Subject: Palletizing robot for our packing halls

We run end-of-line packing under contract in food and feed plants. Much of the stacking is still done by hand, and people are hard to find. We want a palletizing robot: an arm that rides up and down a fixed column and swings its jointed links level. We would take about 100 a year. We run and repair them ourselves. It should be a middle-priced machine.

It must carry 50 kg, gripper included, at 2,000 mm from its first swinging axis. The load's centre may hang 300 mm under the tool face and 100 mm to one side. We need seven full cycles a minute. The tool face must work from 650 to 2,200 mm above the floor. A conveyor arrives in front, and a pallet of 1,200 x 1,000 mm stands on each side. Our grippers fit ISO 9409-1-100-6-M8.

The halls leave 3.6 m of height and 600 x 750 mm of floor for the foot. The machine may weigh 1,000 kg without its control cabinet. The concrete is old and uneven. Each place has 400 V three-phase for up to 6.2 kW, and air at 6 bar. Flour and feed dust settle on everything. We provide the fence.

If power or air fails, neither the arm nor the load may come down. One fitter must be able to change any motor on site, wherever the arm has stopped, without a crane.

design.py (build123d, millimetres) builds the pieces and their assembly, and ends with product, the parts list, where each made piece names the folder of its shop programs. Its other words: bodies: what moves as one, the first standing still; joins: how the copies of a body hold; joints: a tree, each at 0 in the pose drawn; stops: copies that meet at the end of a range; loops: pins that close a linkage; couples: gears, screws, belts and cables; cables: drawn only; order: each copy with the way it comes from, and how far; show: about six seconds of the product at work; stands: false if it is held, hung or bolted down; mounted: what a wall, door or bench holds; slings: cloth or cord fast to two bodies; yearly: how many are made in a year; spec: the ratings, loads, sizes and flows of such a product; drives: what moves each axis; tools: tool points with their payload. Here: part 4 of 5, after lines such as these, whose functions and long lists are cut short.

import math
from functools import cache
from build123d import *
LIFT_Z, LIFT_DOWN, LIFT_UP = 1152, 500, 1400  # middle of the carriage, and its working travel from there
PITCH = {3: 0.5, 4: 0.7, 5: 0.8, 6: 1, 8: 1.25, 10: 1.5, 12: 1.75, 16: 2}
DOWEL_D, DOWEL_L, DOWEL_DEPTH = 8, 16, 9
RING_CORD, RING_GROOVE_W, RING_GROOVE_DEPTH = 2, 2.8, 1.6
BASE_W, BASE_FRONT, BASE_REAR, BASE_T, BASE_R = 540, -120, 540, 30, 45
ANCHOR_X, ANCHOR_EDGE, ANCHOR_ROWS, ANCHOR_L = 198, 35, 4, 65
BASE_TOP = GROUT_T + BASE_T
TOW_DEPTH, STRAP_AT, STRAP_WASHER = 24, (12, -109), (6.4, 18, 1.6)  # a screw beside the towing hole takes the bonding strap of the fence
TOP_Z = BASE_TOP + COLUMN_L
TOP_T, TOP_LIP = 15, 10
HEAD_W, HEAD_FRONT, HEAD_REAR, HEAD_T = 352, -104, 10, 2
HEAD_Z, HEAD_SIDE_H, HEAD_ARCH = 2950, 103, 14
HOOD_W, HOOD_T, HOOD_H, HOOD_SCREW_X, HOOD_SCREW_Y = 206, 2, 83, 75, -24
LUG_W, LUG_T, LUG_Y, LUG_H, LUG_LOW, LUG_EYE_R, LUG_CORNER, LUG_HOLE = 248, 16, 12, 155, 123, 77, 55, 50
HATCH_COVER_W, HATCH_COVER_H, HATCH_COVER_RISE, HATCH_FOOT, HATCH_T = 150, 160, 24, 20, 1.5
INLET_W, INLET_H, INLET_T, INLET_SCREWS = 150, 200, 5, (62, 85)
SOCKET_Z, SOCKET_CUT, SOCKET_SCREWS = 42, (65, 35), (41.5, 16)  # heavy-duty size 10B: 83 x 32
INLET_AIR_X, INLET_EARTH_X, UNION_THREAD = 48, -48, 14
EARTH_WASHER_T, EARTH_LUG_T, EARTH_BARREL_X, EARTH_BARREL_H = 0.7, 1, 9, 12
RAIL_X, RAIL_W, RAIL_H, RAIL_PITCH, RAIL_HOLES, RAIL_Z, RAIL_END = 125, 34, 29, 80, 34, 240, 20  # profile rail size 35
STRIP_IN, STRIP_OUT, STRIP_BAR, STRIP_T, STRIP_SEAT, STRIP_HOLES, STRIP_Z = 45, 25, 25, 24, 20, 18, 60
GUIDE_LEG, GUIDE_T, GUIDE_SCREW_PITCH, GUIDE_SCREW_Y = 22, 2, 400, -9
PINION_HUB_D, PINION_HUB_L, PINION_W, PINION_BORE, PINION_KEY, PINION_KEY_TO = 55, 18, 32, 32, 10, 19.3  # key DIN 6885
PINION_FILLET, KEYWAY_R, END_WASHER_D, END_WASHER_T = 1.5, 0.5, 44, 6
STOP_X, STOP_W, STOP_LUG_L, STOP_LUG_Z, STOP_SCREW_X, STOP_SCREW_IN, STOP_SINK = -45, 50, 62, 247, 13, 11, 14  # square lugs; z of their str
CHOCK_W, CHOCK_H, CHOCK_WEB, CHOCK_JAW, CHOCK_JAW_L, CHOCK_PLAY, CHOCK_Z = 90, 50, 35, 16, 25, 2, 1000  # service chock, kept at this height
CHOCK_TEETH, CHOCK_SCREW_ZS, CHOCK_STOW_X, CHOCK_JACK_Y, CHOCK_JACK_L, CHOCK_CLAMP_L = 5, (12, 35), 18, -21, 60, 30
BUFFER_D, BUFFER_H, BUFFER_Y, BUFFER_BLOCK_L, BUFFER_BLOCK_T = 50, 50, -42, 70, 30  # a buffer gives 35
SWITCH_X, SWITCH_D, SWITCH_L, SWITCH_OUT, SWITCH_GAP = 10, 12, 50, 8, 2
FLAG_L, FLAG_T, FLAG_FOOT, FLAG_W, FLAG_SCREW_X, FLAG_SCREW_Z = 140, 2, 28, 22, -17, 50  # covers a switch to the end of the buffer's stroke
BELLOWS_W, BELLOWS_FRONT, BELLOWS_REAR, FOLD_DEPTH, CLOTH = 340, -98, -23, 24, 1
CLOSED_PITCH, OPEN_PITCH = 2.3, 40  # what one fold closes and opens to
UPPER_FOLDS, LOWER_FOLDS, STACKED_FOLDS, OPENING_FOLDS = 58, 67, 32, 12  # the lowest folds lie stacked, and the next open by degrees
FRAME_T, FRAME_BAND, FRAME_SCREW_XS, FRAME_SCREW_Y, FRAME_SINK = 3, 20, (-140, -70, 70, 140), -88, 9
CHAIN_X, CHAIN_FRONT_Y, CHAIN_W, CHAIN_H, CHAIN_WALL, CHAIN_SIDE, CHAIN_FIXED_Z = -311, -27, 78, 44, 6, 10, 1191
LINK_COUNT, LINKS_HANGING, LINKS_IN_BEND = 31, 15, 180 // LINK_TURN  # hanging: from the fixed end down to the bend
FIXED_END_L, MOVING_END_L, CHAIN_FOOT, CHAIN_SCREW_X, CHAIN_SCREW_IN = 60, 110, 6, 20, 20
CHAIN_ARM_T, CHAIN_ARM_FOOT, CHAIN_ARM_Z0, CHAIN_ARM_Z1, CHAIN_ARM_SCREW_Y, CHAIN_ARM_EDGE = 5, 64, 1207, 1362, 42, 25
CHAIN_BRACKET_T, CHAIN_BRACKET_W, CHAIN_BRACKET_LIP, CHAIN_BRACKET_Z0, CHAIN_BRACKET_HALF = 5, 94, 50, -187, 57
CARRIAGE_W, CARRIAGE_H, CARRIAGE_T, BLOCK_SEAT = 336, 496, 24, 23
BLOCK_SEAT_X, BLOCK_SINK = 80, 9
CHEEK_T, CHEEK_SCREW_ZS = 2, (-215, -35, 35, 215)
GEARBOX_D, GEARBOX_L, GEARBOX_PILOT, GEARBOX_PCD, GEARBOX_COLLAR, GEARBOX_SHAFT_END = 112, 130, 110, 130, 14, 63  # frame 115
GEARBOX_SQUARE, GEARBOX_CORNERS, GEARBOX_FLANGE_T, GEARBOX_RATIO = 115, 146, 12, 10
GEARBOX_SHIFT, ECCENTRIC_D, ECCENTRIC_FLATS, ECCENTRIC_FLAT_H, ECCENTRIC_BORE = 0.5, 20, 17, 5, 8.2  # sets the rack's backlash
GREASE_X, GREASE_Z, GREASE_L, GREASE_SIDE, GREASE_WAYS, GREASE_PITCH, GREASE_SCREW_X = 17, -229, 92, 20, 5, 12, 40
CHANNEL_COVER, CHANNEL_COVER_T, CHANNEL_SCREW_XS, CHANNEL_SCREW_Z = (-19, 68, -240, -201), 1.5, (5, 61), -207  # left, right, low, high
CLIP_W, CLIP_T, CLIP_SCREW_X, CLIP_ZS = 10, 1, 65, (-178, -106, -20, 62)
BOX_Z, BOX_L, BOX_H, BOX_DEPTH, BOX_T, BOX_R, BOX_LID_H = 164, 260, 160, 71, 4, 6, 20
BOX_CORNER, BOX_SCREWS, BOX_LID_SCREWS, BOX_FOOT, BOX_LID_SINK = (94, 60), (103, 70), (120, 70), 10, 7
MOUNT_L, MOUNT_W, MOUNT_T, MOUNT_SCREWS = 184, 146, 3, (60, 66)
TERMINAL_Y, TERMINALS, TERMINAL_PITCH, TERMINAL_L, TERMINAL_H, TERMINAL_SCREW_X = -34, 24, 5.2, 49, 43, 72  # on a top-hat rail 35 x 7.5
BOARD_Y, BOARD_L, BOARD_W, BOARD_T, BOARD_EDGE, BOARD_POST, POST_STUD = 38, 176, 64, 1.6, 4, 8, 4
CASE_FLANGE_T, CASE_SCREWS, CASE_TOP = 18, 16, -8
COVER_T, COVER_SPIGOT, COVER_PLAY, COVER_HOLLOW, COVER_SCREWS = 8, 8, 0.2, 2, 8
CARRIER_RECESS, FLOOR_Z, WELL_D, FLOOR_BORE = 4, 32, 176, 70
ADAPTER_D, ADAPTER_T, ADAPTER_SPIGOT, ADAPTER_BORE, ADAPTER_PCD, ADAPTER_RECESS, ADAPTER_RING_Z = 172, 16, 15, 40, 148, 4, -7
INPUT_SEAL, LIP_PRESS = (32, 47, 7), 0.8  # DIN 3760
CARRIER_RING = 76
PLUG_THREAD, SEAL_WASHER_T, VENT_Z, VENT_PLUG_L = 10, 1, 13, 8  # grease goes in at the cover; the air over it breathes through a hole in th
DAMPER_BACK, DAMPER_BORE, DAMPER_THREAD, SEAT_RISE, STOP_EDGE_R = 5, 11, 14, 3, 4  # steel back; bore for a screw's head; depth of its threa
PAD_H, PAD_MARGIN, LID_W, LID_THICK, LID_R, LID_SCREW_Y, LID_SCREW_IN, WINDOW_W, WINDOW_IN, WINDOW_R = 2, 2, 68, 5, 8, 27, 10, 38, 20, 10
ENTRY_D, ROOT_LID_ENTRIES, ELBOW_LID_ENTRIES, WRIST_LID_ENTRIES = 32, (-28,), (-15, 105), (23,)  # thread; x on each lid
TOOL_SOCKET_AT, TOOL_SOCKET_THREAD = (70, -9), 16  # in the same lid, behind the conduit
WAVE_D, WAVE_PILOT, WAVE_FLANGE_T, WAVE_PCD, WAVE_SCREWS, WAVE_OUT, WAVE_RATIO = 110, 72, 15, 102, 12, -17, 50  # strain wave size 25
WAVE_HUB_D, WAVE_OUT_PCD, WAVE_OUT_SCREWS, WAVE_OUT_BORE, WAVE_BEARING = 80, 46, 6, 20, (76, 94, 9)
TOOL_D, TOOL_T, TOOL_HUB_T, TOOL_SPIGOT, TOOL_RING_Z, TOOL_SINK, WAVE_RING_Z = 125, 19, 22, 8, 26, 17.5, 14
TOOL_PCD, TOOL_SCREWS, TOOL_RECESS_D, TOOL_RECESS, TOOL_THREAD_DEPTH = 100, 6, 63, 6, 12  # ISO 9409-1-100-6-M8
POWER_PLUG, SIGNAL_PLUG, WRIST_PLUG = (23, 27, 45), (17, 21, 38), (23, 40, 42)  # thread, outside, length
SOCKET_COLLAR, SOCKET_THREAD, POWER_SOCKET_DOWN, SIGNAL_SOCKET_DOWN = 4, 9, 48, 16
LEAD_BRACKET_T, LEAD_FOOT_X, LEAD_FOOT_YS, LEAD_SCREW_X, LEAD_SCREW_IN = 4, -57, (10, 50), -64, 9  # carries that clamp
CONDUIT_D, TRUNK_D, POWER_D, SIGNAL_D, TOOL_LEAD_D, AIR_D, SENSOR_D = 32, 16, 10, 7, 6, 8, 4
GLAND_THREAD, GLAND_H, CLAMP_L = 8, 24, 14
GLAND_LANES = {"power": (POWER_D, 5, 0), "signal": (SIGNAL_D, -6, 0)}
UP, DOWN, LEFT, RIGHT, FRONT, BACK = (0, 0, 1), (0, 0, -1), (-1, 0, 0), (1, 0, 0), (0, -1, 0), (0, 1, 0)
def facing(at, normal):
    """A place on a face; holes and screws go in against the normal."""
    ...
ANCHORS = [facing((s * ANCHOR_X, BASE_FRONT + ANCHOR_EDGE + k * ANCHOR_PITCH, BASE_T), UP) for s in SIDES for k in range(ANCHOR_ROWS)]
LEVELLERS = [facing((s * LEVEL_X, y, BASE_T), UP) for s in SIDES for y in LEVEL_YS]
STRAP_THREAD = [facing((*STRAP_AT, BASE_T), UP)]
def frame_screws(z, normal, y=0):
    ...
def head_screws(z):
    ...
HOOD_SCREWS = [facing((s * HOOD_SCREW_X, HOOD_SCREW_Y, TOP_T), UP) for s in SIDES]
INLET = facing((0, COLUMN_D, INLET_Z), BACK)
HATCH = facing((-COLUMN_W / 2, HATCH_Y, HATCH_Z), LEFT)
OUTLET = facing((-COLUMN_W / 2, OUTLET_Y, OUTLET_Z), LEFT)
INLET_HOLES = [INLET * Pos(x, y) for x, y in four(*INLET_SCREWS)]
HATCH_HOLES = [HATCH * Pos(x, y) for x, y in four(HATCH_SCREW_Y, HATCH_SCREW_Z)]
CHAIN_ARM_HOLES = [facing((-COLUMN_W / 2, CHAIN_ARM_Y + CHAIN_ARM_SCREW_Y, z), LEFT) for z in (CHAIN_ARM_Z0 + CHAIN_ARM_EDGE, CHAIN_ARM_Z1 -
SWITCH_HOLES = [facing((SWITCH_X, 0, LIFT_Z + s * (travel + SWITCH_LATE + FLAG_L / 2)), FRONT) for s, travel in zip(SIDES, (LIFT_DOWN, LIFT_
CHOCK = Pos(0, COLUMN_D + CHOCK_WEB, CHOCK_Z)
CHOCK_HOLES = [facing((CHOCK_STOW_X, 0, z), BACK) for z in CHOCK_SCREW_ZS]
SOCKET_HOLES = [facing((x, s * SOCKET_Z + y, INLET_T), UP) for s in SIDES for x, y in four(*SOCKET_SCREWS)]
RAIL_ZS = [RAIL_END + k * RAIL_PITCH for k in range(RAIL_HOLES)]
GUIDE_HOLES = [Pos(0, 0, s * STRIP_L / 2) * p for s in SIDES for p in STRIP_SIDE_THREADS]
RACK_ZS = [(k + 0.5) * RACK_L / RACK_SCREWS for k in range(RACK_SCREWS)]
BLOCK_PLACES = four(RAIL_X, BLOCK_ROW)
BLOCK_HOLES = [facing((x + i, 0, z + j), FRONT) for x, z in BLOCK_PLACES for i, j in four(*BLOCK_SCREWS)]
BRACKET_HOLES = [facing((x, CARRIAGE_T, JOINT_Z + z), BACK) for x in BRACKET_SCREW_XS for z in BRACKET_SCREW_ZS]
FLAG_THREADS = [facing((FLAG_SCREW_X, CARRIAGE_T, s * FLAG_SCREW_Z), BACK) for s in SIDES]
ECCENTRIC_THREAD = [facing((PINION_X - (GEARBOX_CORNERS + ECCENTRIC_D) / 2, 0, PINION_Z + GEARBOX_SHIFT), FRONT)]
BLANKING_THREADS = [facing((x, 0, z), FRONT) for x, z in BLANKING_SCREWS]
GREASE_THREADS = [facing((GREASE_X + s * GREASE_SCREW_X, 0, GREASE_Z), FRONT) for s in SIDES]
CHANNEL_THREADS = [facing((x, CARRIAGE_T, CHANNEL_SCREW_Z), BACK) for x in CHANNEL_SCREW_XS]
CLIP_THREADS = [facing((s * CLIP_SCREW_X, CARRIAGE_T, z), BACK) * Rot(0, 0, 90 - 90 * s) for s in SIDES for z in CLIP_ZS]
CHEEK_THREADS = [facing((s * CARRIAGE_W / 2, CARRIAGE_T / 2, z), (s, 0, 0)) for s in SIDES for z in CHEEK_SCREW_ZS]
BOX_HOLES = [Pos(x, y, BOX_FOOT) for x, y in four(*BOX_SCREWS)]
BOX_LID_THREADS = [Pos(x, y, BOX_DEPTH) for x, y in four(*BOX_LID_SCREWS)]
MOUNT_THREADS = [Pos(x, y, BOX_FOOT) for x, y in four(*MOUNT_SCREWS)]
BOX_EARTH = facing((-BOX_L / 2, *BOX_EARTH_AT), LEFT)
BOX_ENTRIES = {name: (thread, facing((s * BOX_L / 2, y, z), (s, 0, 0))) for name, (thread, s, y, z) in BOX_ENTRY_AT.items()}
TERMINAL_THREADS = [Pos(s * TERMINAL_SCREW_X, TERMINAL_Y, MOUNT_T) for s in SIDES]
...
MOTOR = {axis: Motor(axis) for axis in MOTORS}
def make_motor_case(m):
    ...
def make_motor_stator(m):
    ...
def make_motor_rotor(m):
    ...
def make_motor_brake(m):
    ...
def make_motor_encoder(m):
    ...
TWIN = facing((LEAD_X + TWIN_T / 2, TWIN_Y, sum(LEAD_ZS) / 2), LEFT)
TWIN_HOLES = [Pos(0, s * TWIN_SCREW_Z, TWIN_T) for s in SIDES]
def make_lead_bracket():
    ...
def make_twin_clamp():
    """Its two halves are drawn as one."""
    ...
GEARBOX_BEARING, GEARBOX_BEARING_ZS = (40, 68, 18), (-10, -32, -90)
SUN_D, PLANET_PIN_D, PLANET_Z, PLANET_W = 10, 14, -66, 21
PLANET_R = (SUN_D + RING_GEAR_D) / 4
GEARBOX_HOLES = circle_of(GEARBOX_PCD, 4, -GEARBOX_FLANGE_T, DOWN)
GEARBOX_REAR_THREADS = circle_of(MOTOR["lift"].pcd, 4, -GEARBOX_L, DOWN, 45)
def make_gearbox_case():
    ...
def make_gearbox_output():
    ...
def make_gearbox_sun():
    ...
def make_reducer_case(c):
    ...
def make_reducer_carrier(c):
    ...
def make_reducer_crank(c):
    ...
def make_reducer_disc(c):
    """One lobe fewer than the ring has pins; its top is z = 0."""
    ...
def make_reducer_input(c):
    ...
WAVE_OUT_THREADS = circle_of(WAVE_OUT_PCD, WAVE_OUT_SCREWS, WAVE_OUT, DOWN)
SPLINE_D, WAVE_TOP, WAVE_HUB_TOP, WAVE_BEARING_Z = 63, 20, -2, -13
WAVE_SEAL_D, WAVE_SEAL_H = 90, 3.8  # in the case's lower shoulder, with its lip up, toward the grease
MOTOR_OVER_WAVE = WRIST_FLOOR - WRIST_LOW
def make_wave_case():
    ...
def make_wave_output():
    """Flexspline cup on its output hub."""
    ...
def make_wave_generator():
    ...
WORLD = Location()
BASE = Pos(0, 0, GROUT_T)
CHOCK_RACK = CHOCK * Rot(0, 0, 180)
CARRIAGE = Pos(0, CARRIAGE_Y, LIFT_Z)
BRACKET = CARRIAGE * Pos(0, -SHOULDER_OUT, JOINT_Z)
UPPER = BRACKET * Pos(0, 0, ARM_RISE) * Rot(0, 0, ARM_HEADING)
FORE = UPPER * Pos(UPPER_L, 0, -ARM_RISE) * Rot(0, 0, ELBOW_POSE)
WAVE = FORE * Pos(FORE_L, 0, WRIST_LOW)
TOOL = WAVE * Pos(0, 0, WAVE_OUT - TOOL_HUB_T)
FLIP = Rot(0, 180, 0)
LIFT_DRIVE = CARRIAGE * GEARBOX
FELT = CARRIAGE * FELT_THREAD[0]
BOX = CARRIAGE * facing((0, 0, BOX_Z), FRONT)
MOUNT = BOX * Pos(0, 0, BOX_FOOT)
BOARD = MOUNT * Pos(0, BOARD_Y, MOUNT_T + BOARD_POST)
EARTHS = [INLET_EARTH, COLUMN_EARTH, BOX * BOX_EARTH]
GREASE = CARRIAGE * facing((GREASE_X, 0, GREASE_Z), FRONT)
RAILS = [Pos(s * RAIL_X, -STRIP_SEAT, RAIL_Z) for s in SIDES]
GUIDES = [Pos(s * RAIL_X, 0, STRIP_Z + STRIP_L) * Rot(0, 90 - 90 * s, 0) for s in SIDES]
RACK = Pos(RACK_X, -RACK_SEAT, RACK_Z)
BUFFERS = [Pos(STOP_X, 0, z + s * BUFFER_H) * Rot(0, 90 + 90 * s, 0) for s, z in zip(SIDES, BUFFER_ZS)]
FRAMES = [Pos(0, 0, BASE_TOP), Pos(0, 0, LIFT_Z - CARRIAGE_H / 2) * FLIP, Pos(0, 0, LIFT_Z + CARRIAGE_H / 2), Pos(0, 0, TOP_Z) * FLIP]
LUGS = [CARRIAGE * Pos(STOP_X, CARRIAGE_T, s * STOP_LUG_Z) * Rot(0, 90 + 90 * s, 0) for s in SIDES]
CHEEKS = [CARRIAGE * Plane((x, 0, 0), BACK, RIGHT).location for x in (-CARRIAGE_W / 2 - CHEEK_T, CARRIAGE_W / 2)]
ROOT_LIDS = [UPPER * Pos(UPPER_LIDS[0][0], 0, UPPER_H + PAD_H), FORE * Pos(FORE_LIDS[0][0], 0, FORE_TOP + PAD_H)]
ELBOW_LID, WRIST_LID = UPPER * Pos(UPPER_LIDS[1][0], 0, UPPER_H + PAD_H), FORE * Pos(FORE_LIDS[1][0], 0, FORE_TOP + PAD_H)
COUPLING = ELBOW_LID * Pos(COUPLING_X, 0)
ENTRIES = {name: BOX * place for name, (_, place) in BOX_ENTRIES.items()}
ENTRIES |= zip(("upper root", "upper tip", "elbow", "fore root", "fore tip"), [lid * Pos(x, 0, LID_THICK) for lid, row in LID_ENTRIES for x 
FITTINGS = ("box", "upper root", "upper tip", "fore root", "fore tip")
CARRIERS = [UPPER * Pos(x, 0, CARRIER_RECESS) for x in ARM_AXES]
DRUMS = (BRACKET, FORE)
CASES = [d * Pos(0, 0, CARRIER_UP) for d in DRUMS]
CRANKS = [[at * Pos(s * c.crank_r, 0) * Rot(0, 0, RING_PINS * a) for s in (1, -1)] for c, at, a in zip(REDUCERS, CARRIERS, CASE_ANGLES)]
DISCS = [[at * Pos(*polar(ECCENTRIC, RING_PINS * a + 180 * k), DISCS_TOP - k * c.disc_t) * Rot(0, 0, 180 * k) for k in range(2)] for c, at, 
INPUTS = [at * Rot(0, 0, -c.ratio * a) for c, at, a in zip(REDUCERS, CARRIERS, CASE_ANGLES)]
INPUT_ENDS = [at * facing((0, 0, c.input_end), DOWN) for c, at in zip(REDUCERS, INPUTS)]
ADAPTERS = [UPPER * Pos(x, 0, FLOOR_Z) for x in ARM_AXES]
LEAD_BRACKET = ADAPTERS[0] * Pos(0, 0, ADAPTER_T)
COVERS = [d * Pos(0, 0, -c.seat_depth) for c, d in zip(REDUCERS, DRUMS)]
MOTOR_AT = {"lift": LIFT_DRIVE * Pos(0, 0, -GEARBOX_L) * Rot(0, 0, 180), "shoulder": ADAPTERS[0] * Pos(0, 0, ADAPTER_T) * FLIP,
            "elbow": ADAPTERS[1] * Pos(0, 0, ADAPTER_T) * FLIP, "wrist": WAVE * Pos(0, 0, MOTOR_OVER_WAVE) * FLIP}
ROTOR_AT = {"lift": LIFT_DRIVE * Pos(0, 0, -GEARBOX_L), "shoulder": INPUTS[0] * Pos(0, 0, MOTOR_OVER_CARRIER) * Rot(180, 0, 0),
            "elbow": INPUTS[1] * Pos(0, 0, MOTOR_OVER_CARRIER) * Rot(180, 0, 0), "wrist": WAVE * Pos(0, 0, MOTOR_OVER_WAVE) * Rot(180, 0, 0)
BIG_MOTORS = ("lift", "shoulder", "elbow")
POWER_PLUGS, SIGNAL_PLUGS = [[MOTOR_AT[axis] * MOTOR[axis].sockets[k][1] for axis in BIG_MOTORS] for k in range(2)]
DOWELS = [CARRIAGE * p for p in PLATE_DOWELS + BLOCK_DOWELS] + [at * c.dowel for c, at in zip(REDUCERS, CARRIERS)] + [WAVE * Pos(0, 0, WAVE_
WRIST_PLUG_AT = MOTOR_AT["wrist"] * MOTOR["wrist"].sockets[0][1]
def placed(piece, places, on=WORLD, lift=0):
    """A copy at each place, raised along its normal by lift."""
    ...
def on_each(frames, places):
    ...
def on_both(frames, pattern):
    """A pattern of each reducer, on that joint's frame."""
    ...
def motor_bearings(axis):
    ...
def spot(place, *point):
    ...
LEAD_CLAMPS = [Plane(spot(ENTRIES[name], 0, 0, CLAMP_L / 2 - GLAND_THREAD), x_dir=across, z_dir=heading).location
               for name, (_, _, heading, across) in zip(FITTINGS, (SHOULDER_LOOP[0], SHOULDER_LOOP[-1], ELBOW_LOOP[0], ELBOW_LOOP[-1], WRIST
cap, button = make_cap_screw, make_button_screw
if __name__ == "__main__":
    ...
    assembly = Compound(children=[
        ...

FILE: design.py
        Pos(0, 0, TOP_Z) * make_top_plate(),  # Top plate-1
        facing((0, LUG_Y, TOP_Z + TOP_T), FRONT) * make_lifting_lug(),  # Lifting lug-1
        *placed(make_anchor_stud(), ANCHORS, BASE, ANCHOR_L - BASE_TOP),  # Anchor stud
        *placed(make_ring(17, 30, 3), ANCHORS, BASE),  # Anchor washer
        *placed(make_nut(16, 24, 14.8), ANCHORS, BASE, 3),  # Anchor nut
        make_grout_bed(),  # Grout bed-1
        *placed(make_set_screw(BASE_T), LEVELLERS, BASE),  # Levelling screw
        BASE * STRAP_THREAD[0] * make_ring(*STRAP_WASHER),  # Strap washer-1
        BASE * STRAP_THREAD[0] * Pos(0, 0, STRAP_WASHER[2]) * button(6, 10),  # Strap screw-1
        CHOCK * make_service_chock(),  # Service chock-1
        CHOCK_RACK * make_rack(CHOCK_TEETH, CHOCK_SCREW_ZS),  # Chock rack-1
        *placed(cap(8, 35), rack_holes(CHOCK_SCREW_ZS), CHOCK_RACK, -9),  # Chock rack screw
        CHOCK * CHOCK_JACK * Pos(0, 0, CHOCK_JACK_L - CHOCK_H) * make_set_screw(CHOCK_JACK_L),  # Chock jack screw-1
        CHOCK * CHOCK_CLAMP * Pos(0, 0, CHOCK_CLAMP_L - CHOCK_CLAMP_JAW) * make_set_screw(CHOCK_CLAMP_L),  # Chock clamp screw-1
        *placed(cap(8, 45), CHOCK_HOLES, CHOCK),  # Chock stowing screw
        Pos(0, 0, HEAD_Z) * make_head_cover(),  # Head cover-1
        *placed(button(5, 10), head_screws(TOP_Z + TOP_T / 2), lift=HEAD_T),  # Head screw
        Pos(0, 0, TOP_Z + TOP_T) * make_top_hood(),  # Top hood-1
        *placed(button(5, 10), HOOD_SCREWS, Pos(0, 0, TOP_Z), HOOD_T),  # Hood screw
        HATCH * make_hatch_cover(),  # Hatch cover-1
        *placed(button(5, 10), HATCH_HOLES, lift=HATCH_T),  # Hatch screw
        INLET * make_connector_plate(),  # Connector plate-1
        *placed(cap(6, 16), INLET_HOLES, lift=INLET_T),  # Connector plate screw
        INLET * Pos(0, -SOCKET_Z, INLET_T) * make_trunk_socket(),  # Power socket-1
        INLET * Pos(0, SOCKET_Z, INLET_T) * make_trunk_socket(),  # Signal socket-1
        *placed(cap(4, 8), SOCKET_HOLES, INLET, 4),  # Socket screw
        *placed(make_ring(6.4, 11, EARTH_WASHER_T), EARTHS),  # Earth lock washer
        *placed(make_earth_lug(), EARTHS, lift=EARTH_WASHER_T),  # Earth lug
        *placed(cap(6, 8), EARTHS, lift=EARTH_WASHER_T + EARTH_LUG_T),  # Earth screw
        INLET * Pos(INLET_AIR_X, 0, INLET_T) * make_air_union(),  # Air union-1
        OUTLET * make_grommet(),  # Grommet-1
        *placed(make_rail(), RAILS),  # Rail
        *placed(cap(8, 30), on_each(RAILS, [facing((0, 12 - RAIL_H, z), FRONT) for z in RAIL_ZS])),  # Rail screw
        RACK * make_rack(),  # Rack-1
        *placed(cap(8, 35), rack_holes(RACK_ZS), RACK, -9),  # Rack screw
        *placed(make_buffer(), on_each(BUFFERS, [Pos(0, BUFFER_Y)])),  # Buffer
        *placed(make_limit_switch(), SWITCH_HOLES),  # Limit switch
        *placed(make_nut(SWITCH_D, 18, 6), SWITCH_HOLES),  # Switch nut
        *placed(make_bellows_guide(), GUIDES),  # Bellows guide
        *placed(button(5, 10), on_each(GUIDES, GUIDE_HOLES), lift=GUIDE_T),  # Guide screw
        *placed(make_bellows_frame(), FRAMES),  # Bellows frame
        *placed(make_frame_screw(), on_each(FRAMES, frame_screws(FRAME_T, UP))),  # Frame screw
        Pos(0, 0, UPPER_BELLOWS_Z) * make_bellows_top(),  # Bellows top-1
        Pos(0, 0, LOWER_BELLOWS_Z) * make_bellows_bottom(),  # Bellows bottom-1
        FIXED_END * make_chain_end(FIXED_END_L),  # Chain fixed end-1
        MOVING_END * make_chain_end(MOVING_END_L),  # Chain moving end-1
        *placed(make_chain_clamp(), [FIXED_END * Pos(0, 0, FIXED_END_L) * Rot(0, 0, 180), MOVING_END * Pos(0, 0, MOVING_END_L)]),  # Chain cable clamp
        *placed(make_chain_link(outer=True), LINKS[1::2]),  # Chain outer link
        *placed(make_chain_link(outer=False), LINKS[0::2]),  # Chain inner link
        CHAIN_ARM * make_chain_arm(),  # Chain arm-1
        *placed(cap(8, 16), CHAIN_ARM_HOLES, lift=CHAIN_ARM_T),  # Chain arm screw
        *placed(button(5, 16), FIXED_END_SCREWS + MOVING_END_SCREWS),  # Chain screw
        # carriage
        CARRIAGE * make_carriage_plate(),  # Carriage plate-1
        *placed(make_guide_block(), [Pos(x, -STRIP_SEAT, LIFT_Z + z) for x, z in BLOCK_PLACES]),  # Guide block
        *placed(cap(8, 25), BLOCK_HOLES, CARRIAGE, -BLOCK_SINK),  # Block screw
        *placed(button(5, 10), BLANKING_THREADS, CARRIAGE),  # Blanking screw
        *placed(make_stop_lug(), LUGS),  # Stop lug
        *placed(cap(10, 60), on_each(LUGS, LUG_HOLES), lift=-STOP_SINK),  # Lug screw
        CARRIAGE * Pos(0, CARRIAGE_T) * make_switch_flag(),  # Switch flag-1
        *placed(cap(5, 12), FLAG_THREADS, CARRIAGE, FLAG_T),  # Flag screw
        FELT * make_felt_axle(),  # Felt pinion axle-1
        FELT * make_felt_pinion(),  # Felt pinion-1
        *placed(make_carriage_cheek(), CHEEKS),  # Carriage cheek
        *placed(button(6, 12), [p for k, p in enumerate(CHEEK_THREADS) if k not in (1, 2)], CARRIAGE, CHEEK_T),  # Cheek screw
        CHAIN_BRACKET * make_chain_bracket(),  # Chain bracket-1
        *placed(cap(6, 16), CHEEK_THREADS[1:3], CARRIAGE, CHEEK_T + CHAIN_BRACKET_T),  # Chain bracket screw
        GREASE * make_grease_block(),  # Grease block-1
        *placed(cap(5, 30), GREASE_THREADS, CARRIAGE, GREASE_SIDE),  # Grease block screw
        CARRIAGE * CHANNEL_COVER_AT * make_channel_cover(),  # Channel cover-1
        *placed(button(4, 8), CHANNEL_THREADS, CARRIAGE, CHANNEL_COVER_T),  # Channel screw
        *placed(make_line_clip(), CLIP_THREADS, CARRIAGE),  # Line clip
        *placed(button(4, 8), CLIP_THREADS, CARRIAGE, CLIP_T),  # Clip screw
        LIFT_DRIVE * make_gearbox_case(),  # Gearbox case-1
        LIFT_DRIVE * make_gearbox_output(),  # Gearbox output-1
        LIFT_DRIVE * make_gearbox_sun(),  # Gearbox sun-1
        *placed(make_ring(PLANET_PIN_D, 2 * PLANET_R - SUN_D - 0.2, PLANET_W), PolarLocations(PLANET_R, 3).locations, LIFT_DRIVE, PLANET_Z),  # Gearbox planet
        *placed(make_bearing(*GEARBOX_BEARING), [Pos(0, 0, z) for z in GEARBOX_BEARING_ZS], LIFT_DRIVE),  # Gearbox bearing
        *placed(cap(8, 25), GEARBOX_HOLES, LIFT_DRIVE),  # Gearbox screw
        CARRIAGE * ECCENTRIC_THREAD[0] * Pos(0, -GEARBOX_SHIFT) * make_backlash_eccentric(),  # Backlash eccentric-1
        CARRIAGE * ECCENTRIC_THREAD[0] * Pos(0, 0, GEARBOX_FLANGE_T) * cap(8, 25),  # Eccentric screw-1
        LIFT_DRIVE * Pos(0, 0, GEARBOX_COLLAR) * make_pinion(),  # Pinion-1
        LIFT_DRIVE * Pos(0, 0, GEARBOX_COLLAR + PINION_HUB_L + PINION_W) * make_end_washer(),  # End washer-1
        LIFT_DRIVE * Pos(0, 0, GEARBOX_COLLAR + PINION_HUB_L + PINION_W + END_WASHER_T) * cap(12, 30),  # Pinion screw-1
        MOTOR_AT["lift"] * make_motor_case(MOTOR["lift"]),  # Lift motor case-1
        MOTOR_AT["lift"] * make_motor_stator(MOTOR["lift"]),  # Lift motor stator-1
        ROTOR_AT["lift"] * make_motor_rotor(MOTOR["lift"]),  # Lift motor rotor-1
        MOTOR_AT["lift"] * make_motor_brake(MOTOR["lift"]),  # Lift motor brake-1
        MOTOR_AT["lift"] * make_motor_encoder(MOTOR["lift"]),  # Lift motor encoder-1
        *motor_bearings("lift"),  # Lift motor bearing
        *placed(cap(8, 25), MOTOR["lift"].holes, MOTOR_AT["lift"]),  # Lift motor screw
        BOX * make_junction_box(),  # Junction box-1
        *placed(cap(6, 20), BOX_HOLES, BOX),  # Box screw
        BOX * Pos(0, 0, BOX_DEPTH) * make_junction_lid(),  # Junction lid-1
        BOX * Pos(0, 0, BOX_DEPTH) * make_lid_gasket(),  # Lid gasket-1
        *placed(cap(6, 25), BOX_LID_THREADS, BOX, BOX_LID_H - BOX_LID_SINK),  # Box lid screw
        MOUNT * make_mounting_plate(),  # Mounting plate-1
        *placed(cap(4, 10), MOUNT_THREADS, BOX, MOUNT_T),  # Mounting plate screw
        MOUNT * Pos(0, TERMINAL_Y, MOUNT_T) * make_terminal_strip(),  # Terminal strip-1
        *placed(cap(4, 6), TERMINAL_THREADS, MOUNT, 1),  # Terminal screw
        BOARD * make_encoder_board(),  # Encoder board-1
        *placed(make_spacer(3, 5.5, BOARD_POST), BOARD_THREADS, MOUNT),  # Board post
        *placed(cap(3, 6), BOARD_THREADS, MOUNT, BOARD_POST + BOARD_T),  # Board screw
        BRACKET * make_shoulder_bracket(),  # Shoulder bracket-1
        *placed(cap(12, 30), BRACKET_HOLES, CARRIAGE, -13),  # Bracket screw
        BRACKET * ZERO_PLUG * cap(10, 8),  # Zero plug-1
        *placed(make_dowel(), DOWELS, lift=-DOWEL_L / 2),  # Dowel
        *placed(make_damper(BRACKET_STOP), BRACKET_STOP.seats, BRACKET),  # Shoulder damper
        *placed(make_damper(ARM_STOP), ARM_STOP.seats, UPPER),  # Elbow damper
        *placed(cap(6, 16), on_each([BRACKET], BRACKET_STOP.threads) + on_each([UPPER], ARM_STOP.threads), lift=DAMPER_BACK),  # Damper screw
        # shoulder
        CASES[0] * make_reducer_case(SHOULDER),  # Shoulder reducer case-1
        CARRIERS[0] * make_reducer_carrier(SHOULDER),  # Shoulder reducer carrier-1
        *placed(make_reducer_crank(SHOULDER), CRANKS[0]),  # Shoulder reducer crank
        *placed(make_reducer_disc(SHOULDER), DISCS[0]),  # Shoulder reducer disc
        INPUTS[0] * make_reducer_input(SHOULDER),  # Shoulder reducer input gear-1
        *placed(make_bearing(*SHOULDER.bearing), [Pos(0, 0, z) for z in SHOULDER.bearing_zs], CASES[0]),  # Shoulder reducer main bearing
        CASES[0] * Pos(0, 0, CASE_TOP - 6) * make_lip_seal(SHOULDER.carrier_d, SHOULDER.bearing[1], 6),  # Shoulder reducer seal-1
        CASES[0] * Pos(0, 0, SHOULDER.ring_z) * make_spigot_ring(SHOULDER.pilot),  # Shoulder case O-ring-1
        ADAPTERS[0] * make_motor_adapter(SHOULDER),  # Shoulder motor adapter-1
        INPUT_ENDS[0] * Pos(0, 0, SEAL_WASHER_T) * cap(5, 80),  # Shoulder input screw-1
        COVERS[0] * make_reducer_cover(SHOULDER),  # Shoulder reducer cover-1
        COVERS[0] * Pos(0, 0, COVER_SPIGOT / 2) * make_spigot_ring(SHOULDER.pilot),  # Shoulder cover O-ring-1
        # elbow
        CASES[1] * make_reducer_case(ELBOW),  # Reducer case-1
        CARRIERS[1] * make_reducer_carrier(ELBOW),  # Reducer carrier-1
        *placed(make_reducer_crank(ELBOW), CRANKS[1]),  # Reducer crank
        *placed(make_reducer_disc(ELBOW), DISCS[1]),  # Reducer disc
        INPUTS[1] * make_reducer_input(ELBOW),  # Reducer input gear-1

        *placed(make_bearing(*ELBOW.bearing), [Pos(0, 0, z) for z in ELBOW.bearing_zs], CASES[1]),  # Reducer main bearing
        CASES[1] * Pos(0, 0, CASE_TOP - 6) * make_lip_seal(ELBOW.carrier_d, ELBOW.bearing[1], 6),  # Reducer seal-1
        CASES[1] * Pos(0, 0, ELBOW.ring_z) * make_spigot_ring(ELBOW.pilot),  # Case O-ring-1
        ADAPTERS[1] * make_motor_adapter(ELBOW),  # Motor adapter-1
        INPUT_ENDS[1] * Pos(0, 0, SEAL_WASHER_T) * cap(5, 70),  # Input screw-1
        COVERS[1] * make_reducer_cover(ELBOW),  # Reducer cover-1
        COVERS[1] * Pos(0, 0, COVER_SPIGOT / 2) * make_spigot_ring(ELBOW.pilot),  # Cover O-ring-1
        # on both
        *placed(cap(8, 30), on_both(DRUMS, "case_threads"), lift=CASE_FLANGE_T),  # Case screw
        *placed(make_o_ring(CARRIER_RING), CARRIERS, lift=-RING_GROOVE_DEPTH / 2),  # Carrier O-ring
        *placed(cap(10, 30), CARRIER_HOLES, UPPER, -11),  # Carrier screw
        *placed(make_lip_seal(*INPUT_SEAL), ADAPTERS, lift=-ADAPTER_SPIGOT),  # Input seal
        *placed(make_spigot_ring(FLOOR_BORE), ADAPTERS, lift=ADAPTER_RING_Z),  # Adapter O-ring
        *placed(cap(8, 20), on_each(ADAPTERS, ADAPTER_HOLES), lift=-8.5),  # Adapter screw
        *placed(make_ring(5.2, 9, SEAL_WASHER_T), INPUT_ENDS),  # Input seal washer
        *placed(cap(5, 16), on_both(COVERS, "cover_holes")),  # Cover screw
        *placed(make_grease_plug(), on_both(COVERS, "inlet")),  # Grease plug
        *placed(make_vent_plug(), [c.vent for c in REDUCERS], UPPER, -0.5),  # Vent plug
        MOTOR_AT["shoulder"] * make_motor_case(MOTOR["shoulder"]),  # Shoulder motor case-1
        MOTOR_AT["shoulder"] * make_motor_stator(MOTOR["shoulder"]),  # Shoulder motor stator-1
        ROTOR_AT["shoulder"] * make_motor_rotor(MOTOR["shoulder"]),  # Shoulder motor rotor-1
        MOTOR_AT["shoulder"] * make_motor_brake(MOTOR["shoulder"]),  # Shoulder motor brake-1
        MOTOR_AT["shoulder"] * make_motor_encoder(MOTOR["shoulder"]),  # Shoulder motor encoder-1
        *motor_bearings("shoulder"),  # Shoulder motor bearing
        MOTOR_AT["elbow"] * make_motor_case(MOTOR["elbow"]),  # Elbow motor case-1
        MOTOR_AT["elbow"] * make_motor_stator(MOTOR["elbow"]),  # Elbow motor stator-1
        ROTOR_AT["elbow"] * make_motor_rotor(MOTOR["elbow"]),  # Elbow motor rotor-1
        MOTOR_AT["elbow"] * make_motor_brake(MOTOR["elbow"]),  # Elbow motor brake-1
        MOTOR_AT["elbow"] * make_motor_encoder(MOTOR["elbow"]),  # Elbow motor encoder-1
        *motor_bearings("elbow"),  # Elbow motor bearing
        *placed(cap(8, 22), [MOTOR_AT[c.axis] * p for c in REDUCERS for p in MOTOR[c.axis].holes]),  # Arm motor screw
        UPPER * make_upper_arm(),  # Upper arm-1
        *placed(make_root_lid(), ROOT_LIDS),  # Root lid
        ELBOW_LID * make_elbow_lid(),  # Elbow lid-1
        WRIST_LID * make_wrist_lid(),  # Wrist lid-1
        *placed(button(5, 12), on_each([UPPER], UPPER_LID_THREADS) + on_each([FORE], FORE_LID_THREADS), lift=LID_THICK),  # Arm lid screw
        COUPLING * make_harness_socket(),  # Harness socket-1
        COUPLING * COUPLING_MOUTH * make_plug(*POWER_PLUG),  # Harness plug-1
        *placed(button(5, 16), COUPLING_HOLES, ELBOW_LID),  # Harness socket screw
        WRIST_LID * make_valve(),  # Gripper valve-1
        *placed(button(4, 12), VALVE_HOLES, WRIST_LID),  # Valve screw
        # forearm and wrist
        FORE * make_forearm(),  # Forearm-1
        WRIST_LID * TOOL_SOCKET * make_tool_socket(),  # Tool socket-1
        WAVE * make_wave_case(),  # Wrist reducer case-1
        WAVE * make_wave_output(),  # Wrist flexspline-1
        WAVE * make_wave_generator(),  # Wrist wave generator-1
        WAVE * Pos(0, 0, WAVE_BEARING_Z) * make_bearing(*WAVE_BEARING),  # Wrist cross roller bearing-1
        WAVE * Pos(0, 0, WAVE_OUT + WAVE_SEAL_H) * FLIP * make_lip_seal(WAVE_HUB_D, WAVE_SEAL_D, WAVE_SEAL_H),  # Wrist reducer seal-1
        WAVE * Pos(0, 0, WAVE_RING_Z) * make_spigot_ring(WAVE_PILOT),  # Wrist O-ring-1
        *placed(cap(4, 25), WAVE_THREADS, FORE, WAVE_FLANGE_T),  # Wrist case screw
        WAVE * facing((0, 0, MOTOR_OVER_WAVE - MOTOR["wrist"].shaft_l - 3), DOWN) * cap(4, 12),  # Wave generator screw-1
        MOTOR_AT["wrist"] * make_motor_case(MOTOR["wrist"]),  # Wrist motor case-1
        MOTOR_AT["wrist"] * make_motor_stator(MOTOR["wrist"]),  # Wrist motor stator-1
        ROTOR_AT["wrist"] * make_motor_rotor(MOTOR["wrist"]),  # Wrist motor rotor-1
        MOTOR_AT["wrist"] * make_motor_brake(MOTOR["wrist"]),  # Wrist motor brake-1
        MOTOR_AT["wrist"] * make_motor_encoder(MOTOR["wrist"]),  # Wrist motor encoder-1
        *motor_bearings("wrist"),  # Wrist motor bearing
        *placed(cap(5, 14), MOTOR["wrist"].holes, MOTOR_AT["wrist"]),  # Wrist motor screw
        TOOL * make_tool_flange(),  # Tool flange-1
        TOOL * Pos(0, 0, TOOL_RING_Z) * make_spigot_ring(WAVE_OUT_BORE),  # Flange O-ring-1
        *placed(cap(6, 16), TOOL_HOLES, TOOL, TOOL_RECESS - TOOL_SINK),  # Tool flange screw
        # cable entries and plugs
        *placed(make_conduit_fitting(), [ENTRIES[name] for name in FITTINGS]),  # Conduit fitting
        *placed(make_lead_clamp(CONDUIT_LANES), LEAD_CLAMPS[:2]),  # Shoulder lead clamp
        *placed(make_lead_clamp(FOREARM_LINES), LEAD_CLAMPS[2:4]),  # Elbow lead clamp
        LEAD_CLAMPS[4] * make_lead_clamp(WRIST_LINES),  # Wrist lead clamp-1
        *placed(make_gland(25, (TRUNK_D, 0, 0)), [ENTRIES["power trunk"], ENTRIES["signal trunk"]]),  # Trunk gland
        *placed(make_gland(ENTRY_D, *GLAND_LANES.values()), [ENTRIES[axis] for axis in BIG_MOTORS]),  # Power gland
        ENTRIES["air"] * make_gland(16, (AIR_D, 0, 0)),  # Air gland-1
        *placed(make_plug(*POWER_PLUG), POWER_PLUGS[::2]),  # Power plug
        *placed(make_plug(*SIGNAL_PLUG), SIGNAL_PLUGS[::2]),  # Signal plug
        POWER_PLUGS[1] * make_angle_plug(*POWER_PLUG),  # Power angle plug-1
        SIGNAL_PLUGS[1] * make_angle_plug(*SIGNAL_PLUG),  # Signal angle plug-1
        LEAD_BRACKET * make_lead_bracket(),  # Lead bracket-1
        *placed(cap(5, 14), LEAD_THREADS, ADAPTERS[0], LEAD_BRACKET_T),  # Lead bracket screw
        LEAD_BRACKET * TWIN * make_twin_clamp(),  # Twin clamp-1
        *placed(cap(5, 30), TWIN_HOLES, LEAD_BRACKET * TWIN),  # Twin clamp screw
        WRIST_PLUG_AT * make_plug(*WRIST_PLUG, conduit=True),  # Wrist plug-1
    ])


# ================================================================ the product
YELLOW, GREY, BLACK = "#d4c404 paint", "#939594 paint", "#101014 paint"
S235, S355, DC01, C45, IRON, ALUMINIUM = "mild steel S235", "structural steel S355", "steel DC01", "steel C45", "ductile iron", "aluminium 5052-H32"


def copies(name, first, last=None):
    """Copies 1 to first, or first to last."""
    return [f"{name}-{k}" for k in (range(first, last + 1) if last else range(1, first + 1))]


def one(*names, number=1):
    return [f"{name}-{number}" for name in names]


def threads(places, d, depth, pitch=None, male=False):
    return [{"male": male, "d": d, "pitch": pitch or PITCH[d], "from": spot(p), "to": spot(p, 0, 0, -depth)} for p in places]


def made(name, material, finish, **more):
    return {name: {"folder": name.lower().replace(" ", "_"), "material": material, "finish": finish, **more}}


def bought(name, article, material, finish, grams, **more):
    return {name: {"bought": article, "material": material, "finish": finish, "grams": round(grams, 1), **more}}


def standard(article, *names, finish=None):
    return {name: {"bought": article, **({"finish": finish} if finish else {})} for name in names}


def way_cover(folds):
    return f"pleated way cover {BELLOWS_W} x {BELLOWS_REAR - BELLOWS_FRONT}, {folds} folds {FOLD_DEPTH} deep, {folds * CLOSED_PITCH + 2:.0f} to {folds * OPEN_PITCH} long"


def damper_block(stop):
    return f"polyurethane buffer block {stop.wide} x {stop.high} x {stop.thick}, 90 Shore A, bonded to a steel back with two holes for M6"


def servo(axis, article, case, stator, rotor, brake, encoder, bearing):
    """The parts of one bought motor, with their grams."""
    m, name = MOTOR[axis], axis.capitalize() + " motor"
    sockets = [t for size, place in m.sockets for t in threads([place * Pos(0, 0, SOCKET_THREAD)], size, SOCKET_THREAD, 1, True)]
    return (bought(f"{name} case", article, "aluminium A380", BLACK, case, threads=sockets)
            | bought(f"{name} stator", article, "electrical steel M270-35A", "copper", stator)
            | bought(f"{name} rotor", article, C45, "steel", rotor, threads=threads([Pos(0, 0, m.shaft_l)], m.end_thread, 14))
            | bought(f"{name} brake", article, C45, "zinc steel", brake)
            | bought(f"{name} encoder", article, "FR4", "green plastic", encoder)
            | bought(f"{name} bearing", article, "bearing steel 100Cr6", "steel", bearing))


def motor_fixed(axis):
    name = axis.capitalize() + " motor"
    return one(f"{name} case", f"{name} stator", f"{name} brake", f"{name} encoder") + copies(f"{name} bearing", 2)


def motor_whole(axis):
    return motor_fixed(axis) + one(axis.capitalize() + " motor rotor")


def nth(name, c, count):
    """Of pieces that shoulder and elbow share, the copies that belong to this reducer."""
    k = REDUCERS.index(c)
    return copies(name, k * count + 1, (k + 1) * count)


def own(c, name):
    """The name of a piece that each reducer has in its own size."""
    return f"Shoulder {name[0].lower()}{name[1:]}" if c is SHOULDER else name


def its(c, *names, count=1):
    return [copy for name in names for copy in copies(own(c, name), count)]


def cycloid(c, article, case, carrier, crank, disc, gear, bearing, seal):
    """The parts of one bought reducer, with their grams."""
    paint = "#8f8408 paint"
    return (bought(own(c, "Reducer case"), article, "alloy steel 42CrMo4", paint, case)
            | bought(own(c, "Reducer carrier"), article, "alloy steel 42CrMo4", paint, carrier, threads=threads(c.carrier_threads, 10, 17))
            | bought(own(c, "Reducer crank"), article, GEAR_STEEL, "steel", crank) | bought(own(c, "Reducer disc"), article, BEARING_STEEL, "steel", disc)
            | bought(own(c, "Reducer input gear"), article, GEAR_STEEL, "steel", gear) | bought(own(c, "Reducer main bearing"), article, BEARING_STEEL, "steel", bearing)
            | bought(own(c, "Reducer seal"), article, "rubber NBR", "black rubber", seal))


def case_side(c):
    return (its(c, "Reducer case", "Reducer seal", "Case O-ring", "Reducer cover", "Cover O-ring") + its(c, "Reducer main bearing", count=2)
            + nth("Grease plug", c, 1) + nth("Case screw", c, CASE_SCREWS) + nth("Cover screw", c, COVER_SCREWS))


def reducer_whole(c):
    return its(c, "Reducer case", "Reducer seal", "Reducer carrier") + its(c, "Reducer main bearing", "Reducer crank", "Reducer disc", count=2)


SHOULDER_CYCLOID = "two-stage cycloidal reducer size 100 (RV-100N type), 140:1 at the case, 1000 N m, peak 2500, moment 2700 N m, momentary 5400"
ELBOW_CYCLOID = "two-stage cycloidal reducer size 60 (RV-60N type), 120:1 at the case, 600 N m, peak 1500, moment 2000 N m"
PLANETARY = "planetary gearbox frame 115 (AB115 type), 10:1, 230 N m, peak 410"
STRAIN_WAVE = "strain wave reducer size 25 (SHG-25 type), 50:1, 51 N m, peak 127, with cross roller bearing for a moment of 258 N m"
CABLE_CHAIN = "cable chain 58 x 32 inside, pitch 52, R100, 31 links, end brackets with strain relief"
FELT_UNIT = "felt lubricating pinion module 3, 17 teeth, on its hollow axle M10"
BOX_LID = "lid of a die-cast enclosure 260 x 160 x 91, IP66, with gasket"
SPLIT_FITTING = "split conduit fitting M32 x 1.5 for two-part corrugated conduit 32, with clamping insert"
BEARING_STEEL, GEAR_STEEL, BLACKENED, NYLON = "bearing steel 100Cr6", "case-hardening steel 16MnCr5", "blackened steel", "PA6"
AT_ORIGIN = [WORLD]

PIECES = (
    made("Base plate", S235, "#a9a9ac paint") | made("Column", S355, GREY) | made("Gusset", S235, GREY)
    | made("Rail strip", S235, GREY) | made("Rack strip", S235, GREY) | made("Buffer block", S235, GREY)
    | made("Top plate", S235, GREY) | made("Lifting lug", S235, GREY)
    | made("Head cover", DC01, GREY) | made("Top hood", DC01, YELLOW) | made("Hatch cover", DC01, GREY)
    | made("Connector plate", S235, "zinc steel") | made("Bellows guide", DC01, BLACK) | made("Bellows frame", S235, BLACK)
    | made("Chain arm", S235, GREY) | made("Chain bracket", S235, GREY)
    | made("Carriage plate", S355, YELLOW) | made("Carriage cheek", DC01, YELLOW) | made("Stop lug", S235, BLACKENED)
    | made("Pinion", "alloy steel 42CrMo4", "steel") | made("End washer", C45, BLACKENED) | made("Backlash eccentric", C45, BLACKENED)
    | made("Switch flag", DC01, "zinc steel") | made("Mounting plate", S235, "zinc steel") | made("Encoder board", "FR4", "green plastic")
    | made("Shoulder bracket", IRON, YELLOW, inside="#26240c paint") | made("Upper arm", IRON, YELLOW) | made("Forearm", IRON, YELLOW)
    | made("Shoulder motor adapter", C45, BLACKENED) | made("Shoulder reducer cover", C45, BLACKENED)
    | made("Motor adapter", C45, BLACKENED) | made("Reducer cover", C45, BLACKENED) | made("Tool flange", C45, "#9a8c08 paint")
    | made("Root lid", ALUMINIUM, "aluminium") | made("Elbow lid", ALUMINIUM, "aluminium") | made("Wrist lid", ALUMINIUM, "aluminium")
    | made("Service chock", S235, BLACKENED) | made("Channel cover", DC01, "zinc steel") | made("Lead bracket", S235, BLACK)
    | servo("lift", "servo motor 400 V 3 kW, 14.3 N m, 2000 rpm, flange 130, with 24 V brake of 22 N m and absolute encoder", 3300, 3300, 2420, 1430, 110, 220)
    | servo("shoulder", "servo motor 400 V 1.8 kW, 6 N m, 3000 rpm, flange 110, medium inertia 11 kg cm2, with 24 V brake and absolute encoder", 2300, 1550, 2100, 1200, 50, 150)
    | servo("elbow", "servo motor 400 V 1 kW, 3.18 N m, 3000 rpm, flange 100, with 24 V brake and absolute encoder", 1380, 1380, 1010, 600, 46, 92)
    | servo("wrist", "servo motor 230 V 400 W, 1.27 N m, 3000 rpm, flange 60, with 24 V brake and absolute encoder", 480, 480, 350, 210, 16, 32)
    | bought("Gearbox case", PLANETARY, "alloy steel 42CrMo4", BLACK, 4600, threads=threads(GEARBOX_REAR_THREADS, 8, 17))
    | bought("Gearbox output", PLANETARY, GEAR_STEEL, "steel", 1200, threads=threads([Pos(0, 0, GEARBOX_SHAFT_END)], 12, 28))
    | bought("Gearbox sun", PLANETARY, GEAR_STEEL, "steel", 600) | bought("Gearbox planet", PLANETARY, GEAR_STEEL, "steel", 180)
    | bought("Gearbox bearing", PLANETARY, BEARING_STEEL, "steel", 280)
    | cycloid(SHOULDER, SHOULDER_CYCLOID, 3500, 4600, 580, 1370, 300, 410, 35) | cycloid(ELBOW, ELBOW_CYCLOID, 2700, 3000, 340, 690, 290, 340, 30)
    | bought("Wrist reducer case", STRAIN_WAVE, IRON, "#8f8408 paint", 480)
    | bought("Wrist flexspline", STRAIN_WAVE, "alloy steel 42CrMo4", "steel", 540, threads=threads(WAVE_OUT_THREADS, 6, 14))
    | bought("Wrist wave generator", STRAIN_WAVE, BEARING_STEEL, "steel", 200)
    | bought("Wrist cross roller bearing", STRAIN_WAVE, BEARING_STEEL, "steel", 150)
    | bought("Wrist reducer seal", STRAIN_WAVE, "rubber NBR", "black rubber", 8)
    | bought("Rail", "profile rail size 35 x 2680, hardened and ground", "hardened shaft steel", "steel", 16900)
    | bought("Guide block", "long ball guide block size 35 (HGH35HA type), preloaded, with wipers", BEARING_STEEL, "steel", 1920, threads=threads(BLOCK_THREADS, 8, 12))
    | bought("Rack", "spur rack module 3, 29 x 29, cut to 2290, hardened and ground", C45, "steel", 12830)
    | bought("Chock rack", "spur rack module 3, 29 x 29, cut to 47, hardened", C45, "steel", 230)
    | bought("Grout bed", "thin-flowing epoxy grout for machine bases, 1 litre, 80 MPa", "resin", "grey plastic", 1500)
    | bought("Felt pinion", FELT_UNIT, "felt", "#d8d2c0 fabric", 20) | bought("Felt pinion axle", FELT_UNIT, C45, "zinc steel", 60, threads=threads(AT_ORIGIN, 10, 12, male=True))
    | bought("Shoulder damper", damper_block(BRACKET_STOP), "TPU", "black plastic", 200) | bought("Elbow damper", damper_block(ARM_STOP), "TPU", "black plastic", 110)
    | bought("Buffer", "cellular polyurethane buffer 50 x 50, stroke 35, with M10 stud", "TPU", "#c8862c plastic", 110, threads=threads(AT_ORIGIN, 10, 25, male=True))
    | bought("Limit switch", "inductive proximity switch M12 x 1, 24 V, 4 mm, normally closed", "brass C360", "nickel", 30, threads=threads([Pos(0, 0, SWITCH_OUT)], SWITCH_D, SWITCH_L - 2, 1, True))
    | bought("Bellows top", way_cover(UPPER_FOLDS), "fabric", "#14161f fabric", 2000)
    | bought("Bellows bottom", way_cover(LOWER_FOLDS), "fabric", "#181920 fabric", 2300)
    | bought("Chain fixed end", CABLE_CHAIN, "PA6-GF30", "#0e0f16 plastic", 130, threads=threads(CHAIN_THREADS[FIXED_END_L], 5, CHAIN_WALL + CHAIN_FOOT))
    | bought("Chain moving end", CABLE_CHAIN, "PA6-GF30", "#0e0f16 plastic", 210, threads=threads(CHAIN_THREADS[MOVING_END_L], 5, CHAIN_WALL + CHAIN_FOOT))
    | bought("Chain cable clamp", CABLE_CHAIN, "TPE", "black rubber", 22)
    | bought("Chain outer link", CABLE_CHAIN, "PA6-GF30", "#0e0f16 plastic", 90) | bought("Chain inner link", CABLE_CHAIN, "PA6-GF30", "#0e0f16 plastic", 95)
    | bought("Power socket", "heavy-duty socket size 10B, modular, 500 V 25 A", "aluminium A380", "grey paint", 190)
    | bought("Signal socket", "heavy-duty socket size 10B, 42 poles, 10 A", "aluminium A380", "grey paint", 180)
    | bought("Air union", "push-in bulkhead union for 8 mm tube, M14 x 1", "brass C360", "nickel", 25, threads=threads(AT_ORIGIN, UNION_THREAD, 10, 1, True))
    | bought("Tool socket", "M12 panel socket, 8 poles, 30 V 2 A, M16 x 1.5", "brass C360", "nickel", 25, threads=threads(AT_ORIGIN, TOOL_SOCKET_THREAD, 10, 1.5, True))
    | bought("Grommet", "snap-in grommet 52 x 44 for a 12.5 mm wall", "rubber EPDM", "black rubber", 15)
    | bought("Conduit fitting", SPLIT_FITTING, NYLON, "black plastic", 28, threads=threads(AT_ORIGIN, ENTRY_D, GLAND_THREAD, 1.5, True))
    | bought("Shoulder lead clamp", SPLIT_FITTING, "TPE", "black rubber", 4) | bought("Elbow lead clamp", SPLIT_FITTING, "TPE", "black rubber", 6)
    | bought("Wrist lead clamp", SPLIT_FITTING, "TPE", "black rubber", 7)
    | bought("Trunk gland", "cable gland M25 x 1.5", NYLON, "black plastic", 16, threads=threads(AT_ORIGIN, 25, GLAND_THREAD, 1.5, True))
    | bought("Power gland", "split cable gland M32 x 1.5 for two leads with plugs", NYLON, "black plastic", 28, threads=threads(AT_ORIGIN, ENTRY_D, GLAND_THREAD, 1.5, True))
    | bought("Air gland", "cable gland M16 x 1.5", NYLON, "black plastic", 7, threads=threads(AT_ORIGIN, 16, GLAND_THREAD, 1.5, True))
    | bought("Harness socket", "keyed hybrid socket M23 on a foot, 250 V 9 A, 19 poles", "zinc", "#202226 paint", 160,
             threads=threads(COUPLING_THREADS, 5, 13) + threads([COUPLING_MOUTH * Pos(0, 0, SOCKET_THREAD)], POWER_PLUG[0], SOCKET_THREAD, 1, True))
    | bought("Harness plug", "keyed hybrid plug M23, 250 V 9 A, 19 poles", "zinc", "#202226 paint", 110, threads=threads([Pos(0, 0, SOCKET_THREAD)], POWER_PLUG[0], SOCKET_THREAD, 1))
    | bought("Power plug", "keyed power plug M23, 630 V 30 A, with brake poles", "zinc", "#202226 paint", 110, threads=threads([Pos(0, 0, SOCKET_THREAD)], POWER_PLUG[0], SOCKET_THREAD, 1))
    | bought("Signal plug", "keyed encoder plug M17, 12 poles", "zinc", "#202226 paint", 55, threads=threads([Pos(0, 0, SOCKET_THREAD)], SIGNAL_PLUG[0], SOCKET_THREAD, 1))
    | bought("Power angle plug", "keyed power plug M23, angled, 630 V 30 A, with brake poles", "zinc", "#202226 paint", 150, threads=threads([Pos(0, 0, SOCKET_THREAD)], POWER_PLUG[0], SOCKET_THREAD, 1))
    | bought("Signal angle plug", "keyed encoder plug M17, angled, 12 poles", "zinc", "#202226 paint", 80, threads=threads([Pos(0, 0, SOCKET_THREAD)], SIGNAL_PLUG[0], SOCKET_THREAD, 1))
    | bought("Twin clamp", "two-part twin cable clamp for leads of 10 and 7", "PP", "black plastic", 25)
    | bought("Line clip", "twin tube clip for 2 x 4 mm", DC01, "zinc steel", 2)
    | bought("Wrist plug", "keyed hybrid plug M23, 630 V 9 A, with conduit back shell", "zinc", BLACK, 130, threads=threads([Pos(0, 0, SOCKET_THREAD)], WRIST_PLUG[0], SOCKET_THREAD, 1))
    | bought("Earth lug", "crimp ring lug M6 for 4 mm2, bent 90 degrees", "copper", "nickel", 2)
    | bought("Earth lock washer", "serrated lock washer DIN 6798 M6", "spring steel", "zinc steel", 0.4)
    | bought("Grease block", "grease nipple block, 5 ways", C45, BLACKENED, 270)
    | bought("Junction box", "base of a die-cast enclosure 260 x 160 x 91, IP66, with its entries tapped", "aluminium A380", YELLOW, 1400,
             threads=threads(MOUNT_THREADS, 4, BOX_FOOT - 2) + threads(BOX_LID_THREADS, 6, 15) + threads([BOX_EARTH], 6, BOX_T)
             + [t for thread, place in BOX_ENTRIES.values() for t in threads([place], thread, BOX_T, 1.5)])
    | bought("Junction lid", BOX_LID, "aluminium A380", YELLOW, 700) | bought("Lid gasket", BOX_LID, "foam", "black rubber", 3)
    | bought("Terminal strip", "24 plug-in terminal blocks 2.5 mm2, 500 V 24 A, 5.2 x 49, on a top-hat rail", "PA6 V0", "grey plastic", 260)
    | bought("Gripper valve", "bistable solenoid valve 5/2, two coils 24 V 1 W, with non-return valve in its supply, silencers and push-in ports for 8 mm tube", "aluminium A380", "aluminium", 190,
             threads=threads(VALVE_THREADS, 4, 9))
    | bought("Board post", "hexagon spacer M3 x 8, female and short stud", "brass C360", "brass", 2, threads=threads(AT_ORIGIN, 3, POST_STUD, male=True) + threads([Pos(0, 0, BOARD_POST)], 3, 6))
    | bought("Input seal", "shaft seal DIN 3760 32 x 47 x 7", "rubber FKM", "#6b3a22 rubber", 10)
    | bought("Input seal washer", "bonded seal washer M5", "stainless steel 304", "steel", 0.4)
    | bought("Grease plug", "screw plug DIN 908 M10 x 1 with sealing ring", C45, "zinc steel", 8, threads=threads(AT_ORIGIN, PLUG_THREAD, 7, 1, True))
    | bought("Vent plug", "flush breather plug M10 x 1 of porous sintered bronze", "sintered bronze", "bronze", 3, threads=threads(AT_ORIGIN, PLUG_THREAD, VENT_PLUG_L, 1, True))
    | standard("ORING 76x2", "Carrier O-ring") | standard("ORING 66x2", "Adapter O-ring") | standard("ORING 148x2", "Cover O-ring", "Case O-ring")
    | standard("ORING 172x2", "Shoulder cover O-ring", "Shoulder case O-ring") | standard("ORING 68x2", "Wrist O-ring") | standard("ORING 16x2", "Flange O-ring")
    | standard("ROD M16x65", "Anchor stud") | standard("ISO7089 M16", "Anchor washer") | standard("ISO4032 M16", "Anchor nut", finish=BLACKENED)
    | standard("ISO4026 M16x30", "Levelling screw", "Chock clamp screw") | standard("ISO4026 M16x60", "Chock jack screw") | standard("ISO4035 M12x1", "Switch nut") | standard("ISO2338 8x16", "Dowel")
    | standard("ISO10642 M4x10", "Frame screw") | standard("ISO7380 M4x12", "Valve screw") | standard("ISO7380 M6x12", "Cheek screw")
    | standard("ISO7380 M4x8", "Channel screw", "Clip screw") | standard("ISO7380 M6x10", "Strap screw") | bought("Strap washer", "wide washer ISO 7093 M6", "stainless steel 304", "steel", 2.8)
    | standard("ISO7380 M5x10", "Head screw", "Hood screw", "Hatch screw", "Guide screw", "Blanking screw") | standard("ISO7380 M5x12", "Arm lid screw")
    | standard("ISO7380 M5x16", "Chain screw", "Harness socket screw")
    | standard("ISO4762 M3x6", "Board screw") | standard("ISO4762 M4x6", "Terminal screw") | standard("ISO4762 M4x8", "Socket screw")
    | standard("ISO4762 M4x10", "Mounting plate screw") | standard("ISO4762 M4x12", "Wave generator screw") | standard("ISO4762 M4x25", "Wrist case screw")
    | standard("ISO4762 M5x12", "Flag screw") | standard("ISO4762 M5x14", "Wrist motor screw", "Lead bracket screw") | standard("ISO4762 M5x16", "Cover screw")
    | standard("ISO4762 M5x30", "Grease block screw", "Twin clamp screw") | standard("ISO4762 M5x70", "Input screw") | standard("ISO4762 M5x80", "Shoulder input screw")
    | standard("ISO4762 M6x8", "Earth screw") | standard("ISO4762 M6x16", "Connector plate screw", "Chain bracket screw", "Tool flange screw", "Damper screw")
    | standard("ISO4762 M6x20", "Box screw") | standard("ISO4762 M6x25", "Box lid screw")
    | standard("ISO4762 M8x16", "Chain arm screw") | standard("ISO4762 M8x20", "Adapter screw") | standard("ISO4762 M8x22", "Arm motor screw")
    | standard("ISO4762 M8x25", "Block screw", "Gearbox screw", "Eccentric screw", "Lift motor screw") | standard("ISO4762 M8x30", "Rail screw")
    | standard("ISO4762 M8x30", "Case screw", finish=BLACKENED) | standard("ISO4762 M8x35", "Rack screw", "Chock rack screw") | standard("ISO4762 M8x40", "Rack strip screw")
    | standard("ISO4762 M8x45", "Chock stowing screw")
    | standard("ISO4762 M10x8", "Zero plug", finish=BLACKENED) | standard("ISO4762 M10x30", "Carrier screw") | standard("ISO4762 M10x60", "Lug screw")
    | standard("ISO4762 M12x30", "Pinion screw", "Bracket screw")
)

BOX_INSIDE = (one("Mounting plate", "Terminal strip", "Encoder board") + copies("Mounting plate screw", 4) + copies("Terminal screw", 2)
              + copies("Board post", 6) + copies("Board screw", 6))
BOX_LEFT_GLANDS = copies("Trunk gland", 2) + one("Power gland", "Air gland")
LINE_HOLDERS, LINE_HOLDER_SCREWS = one("Channel cover") + copies("Line clip", len(CLIP_THREADS)), copies("Channel screw", 2) + copies("Clip screw", len(CLIP_THREADS))
EARTH_STACK = ("Earth lock washer", "Earth lug", "Earth screw")
CLAMPED_FITTINGS = [[f"Conduit fitting-{k}", clamp] for k, clamp in enumerate(copies("Shoulder lead clamp", 2) + copies("Elbow lead clamp", 2) + one("Wrist lead clamp"), 1)]
CARRIER_SCREWS = {SHOULDER: copies("Carrier screw", SHOULDER.carrier_screws), ELBOW: copies("Carrier screw", SHOULDER.carrier_screws + 1, len(CARRIER_HOLES))}
LINK_COPIES = [f"Chain {'outer' if k % 2 else 'inner'} link-{k // 2 + 1}" for k in range(LINK_COUNT)]
LINK_BODIES = ["column"] + [f"chain link {k + 1}" for k in range(LINK_COUNT)]
BODIES = {
    "column": ["Base plate-1"],
    "carriage": (one("Carriage plate", "Chain bracket", "Grease block", "Gearbox case", "Junction box", "Junction lid", "Lid gasket", "Shoulder bracket", "Zero plug", "Power plug", "Signal plug")
                 + one("Switch flag", "Felt pinion axle", "Backlash eccentric", "Eccentric screw") + copies("Flag screw", 2) + copies("Blanking screw", 2)
                 + copies("Shoulder damper", 2) + copies("Damper screw", 4) + LINE_HOLDERS + LINE_HOLDER_SCREWS
                 + copies("Guide block", 4) + copies("Block screw", 16) + copies("Stop lug", 2) + copies("Lug screw", 4) + copies("Carriage cheek", 2)
                 + copies("Cheek screw", 6) + copies("Chain bracket screw", 2) + ["Chain moving end-1", "Chain cable clamp-2"] + copies("Chain screw", 3, 4) + copies("Grease block screw", 2)
                 + copies("Gearbox bearing", 3) + copies("Gearbox screw", 4) + motor_fixed("lift") + copies("Lift motor screw", 4)
                 + copies("Box screw", 4) + copies("Box lid screw", 4) + BOX_INSIDE + BOX_LEFT_GLANDS + CLAMPED_FITTINGS[0] + ["Power gland-2"] + one(*EARTH_STACK, number=3)
                 + copies("Bracket screw", 8) + copies("Dowel", 4) + copies("Bellows frame", 2, 3) + copies("Frame screw", 5, 12) + case_side(SHOULDER)),
    "lift pinion": one("Gearbox output", "Pinion", "End washer", "Pinion screw") + copies("Gearbox planet", 3),
    "lift rotor": one("Lift motor rotor", "Gearbox sun"),
    "felt pinion": one("Felt pinion"),
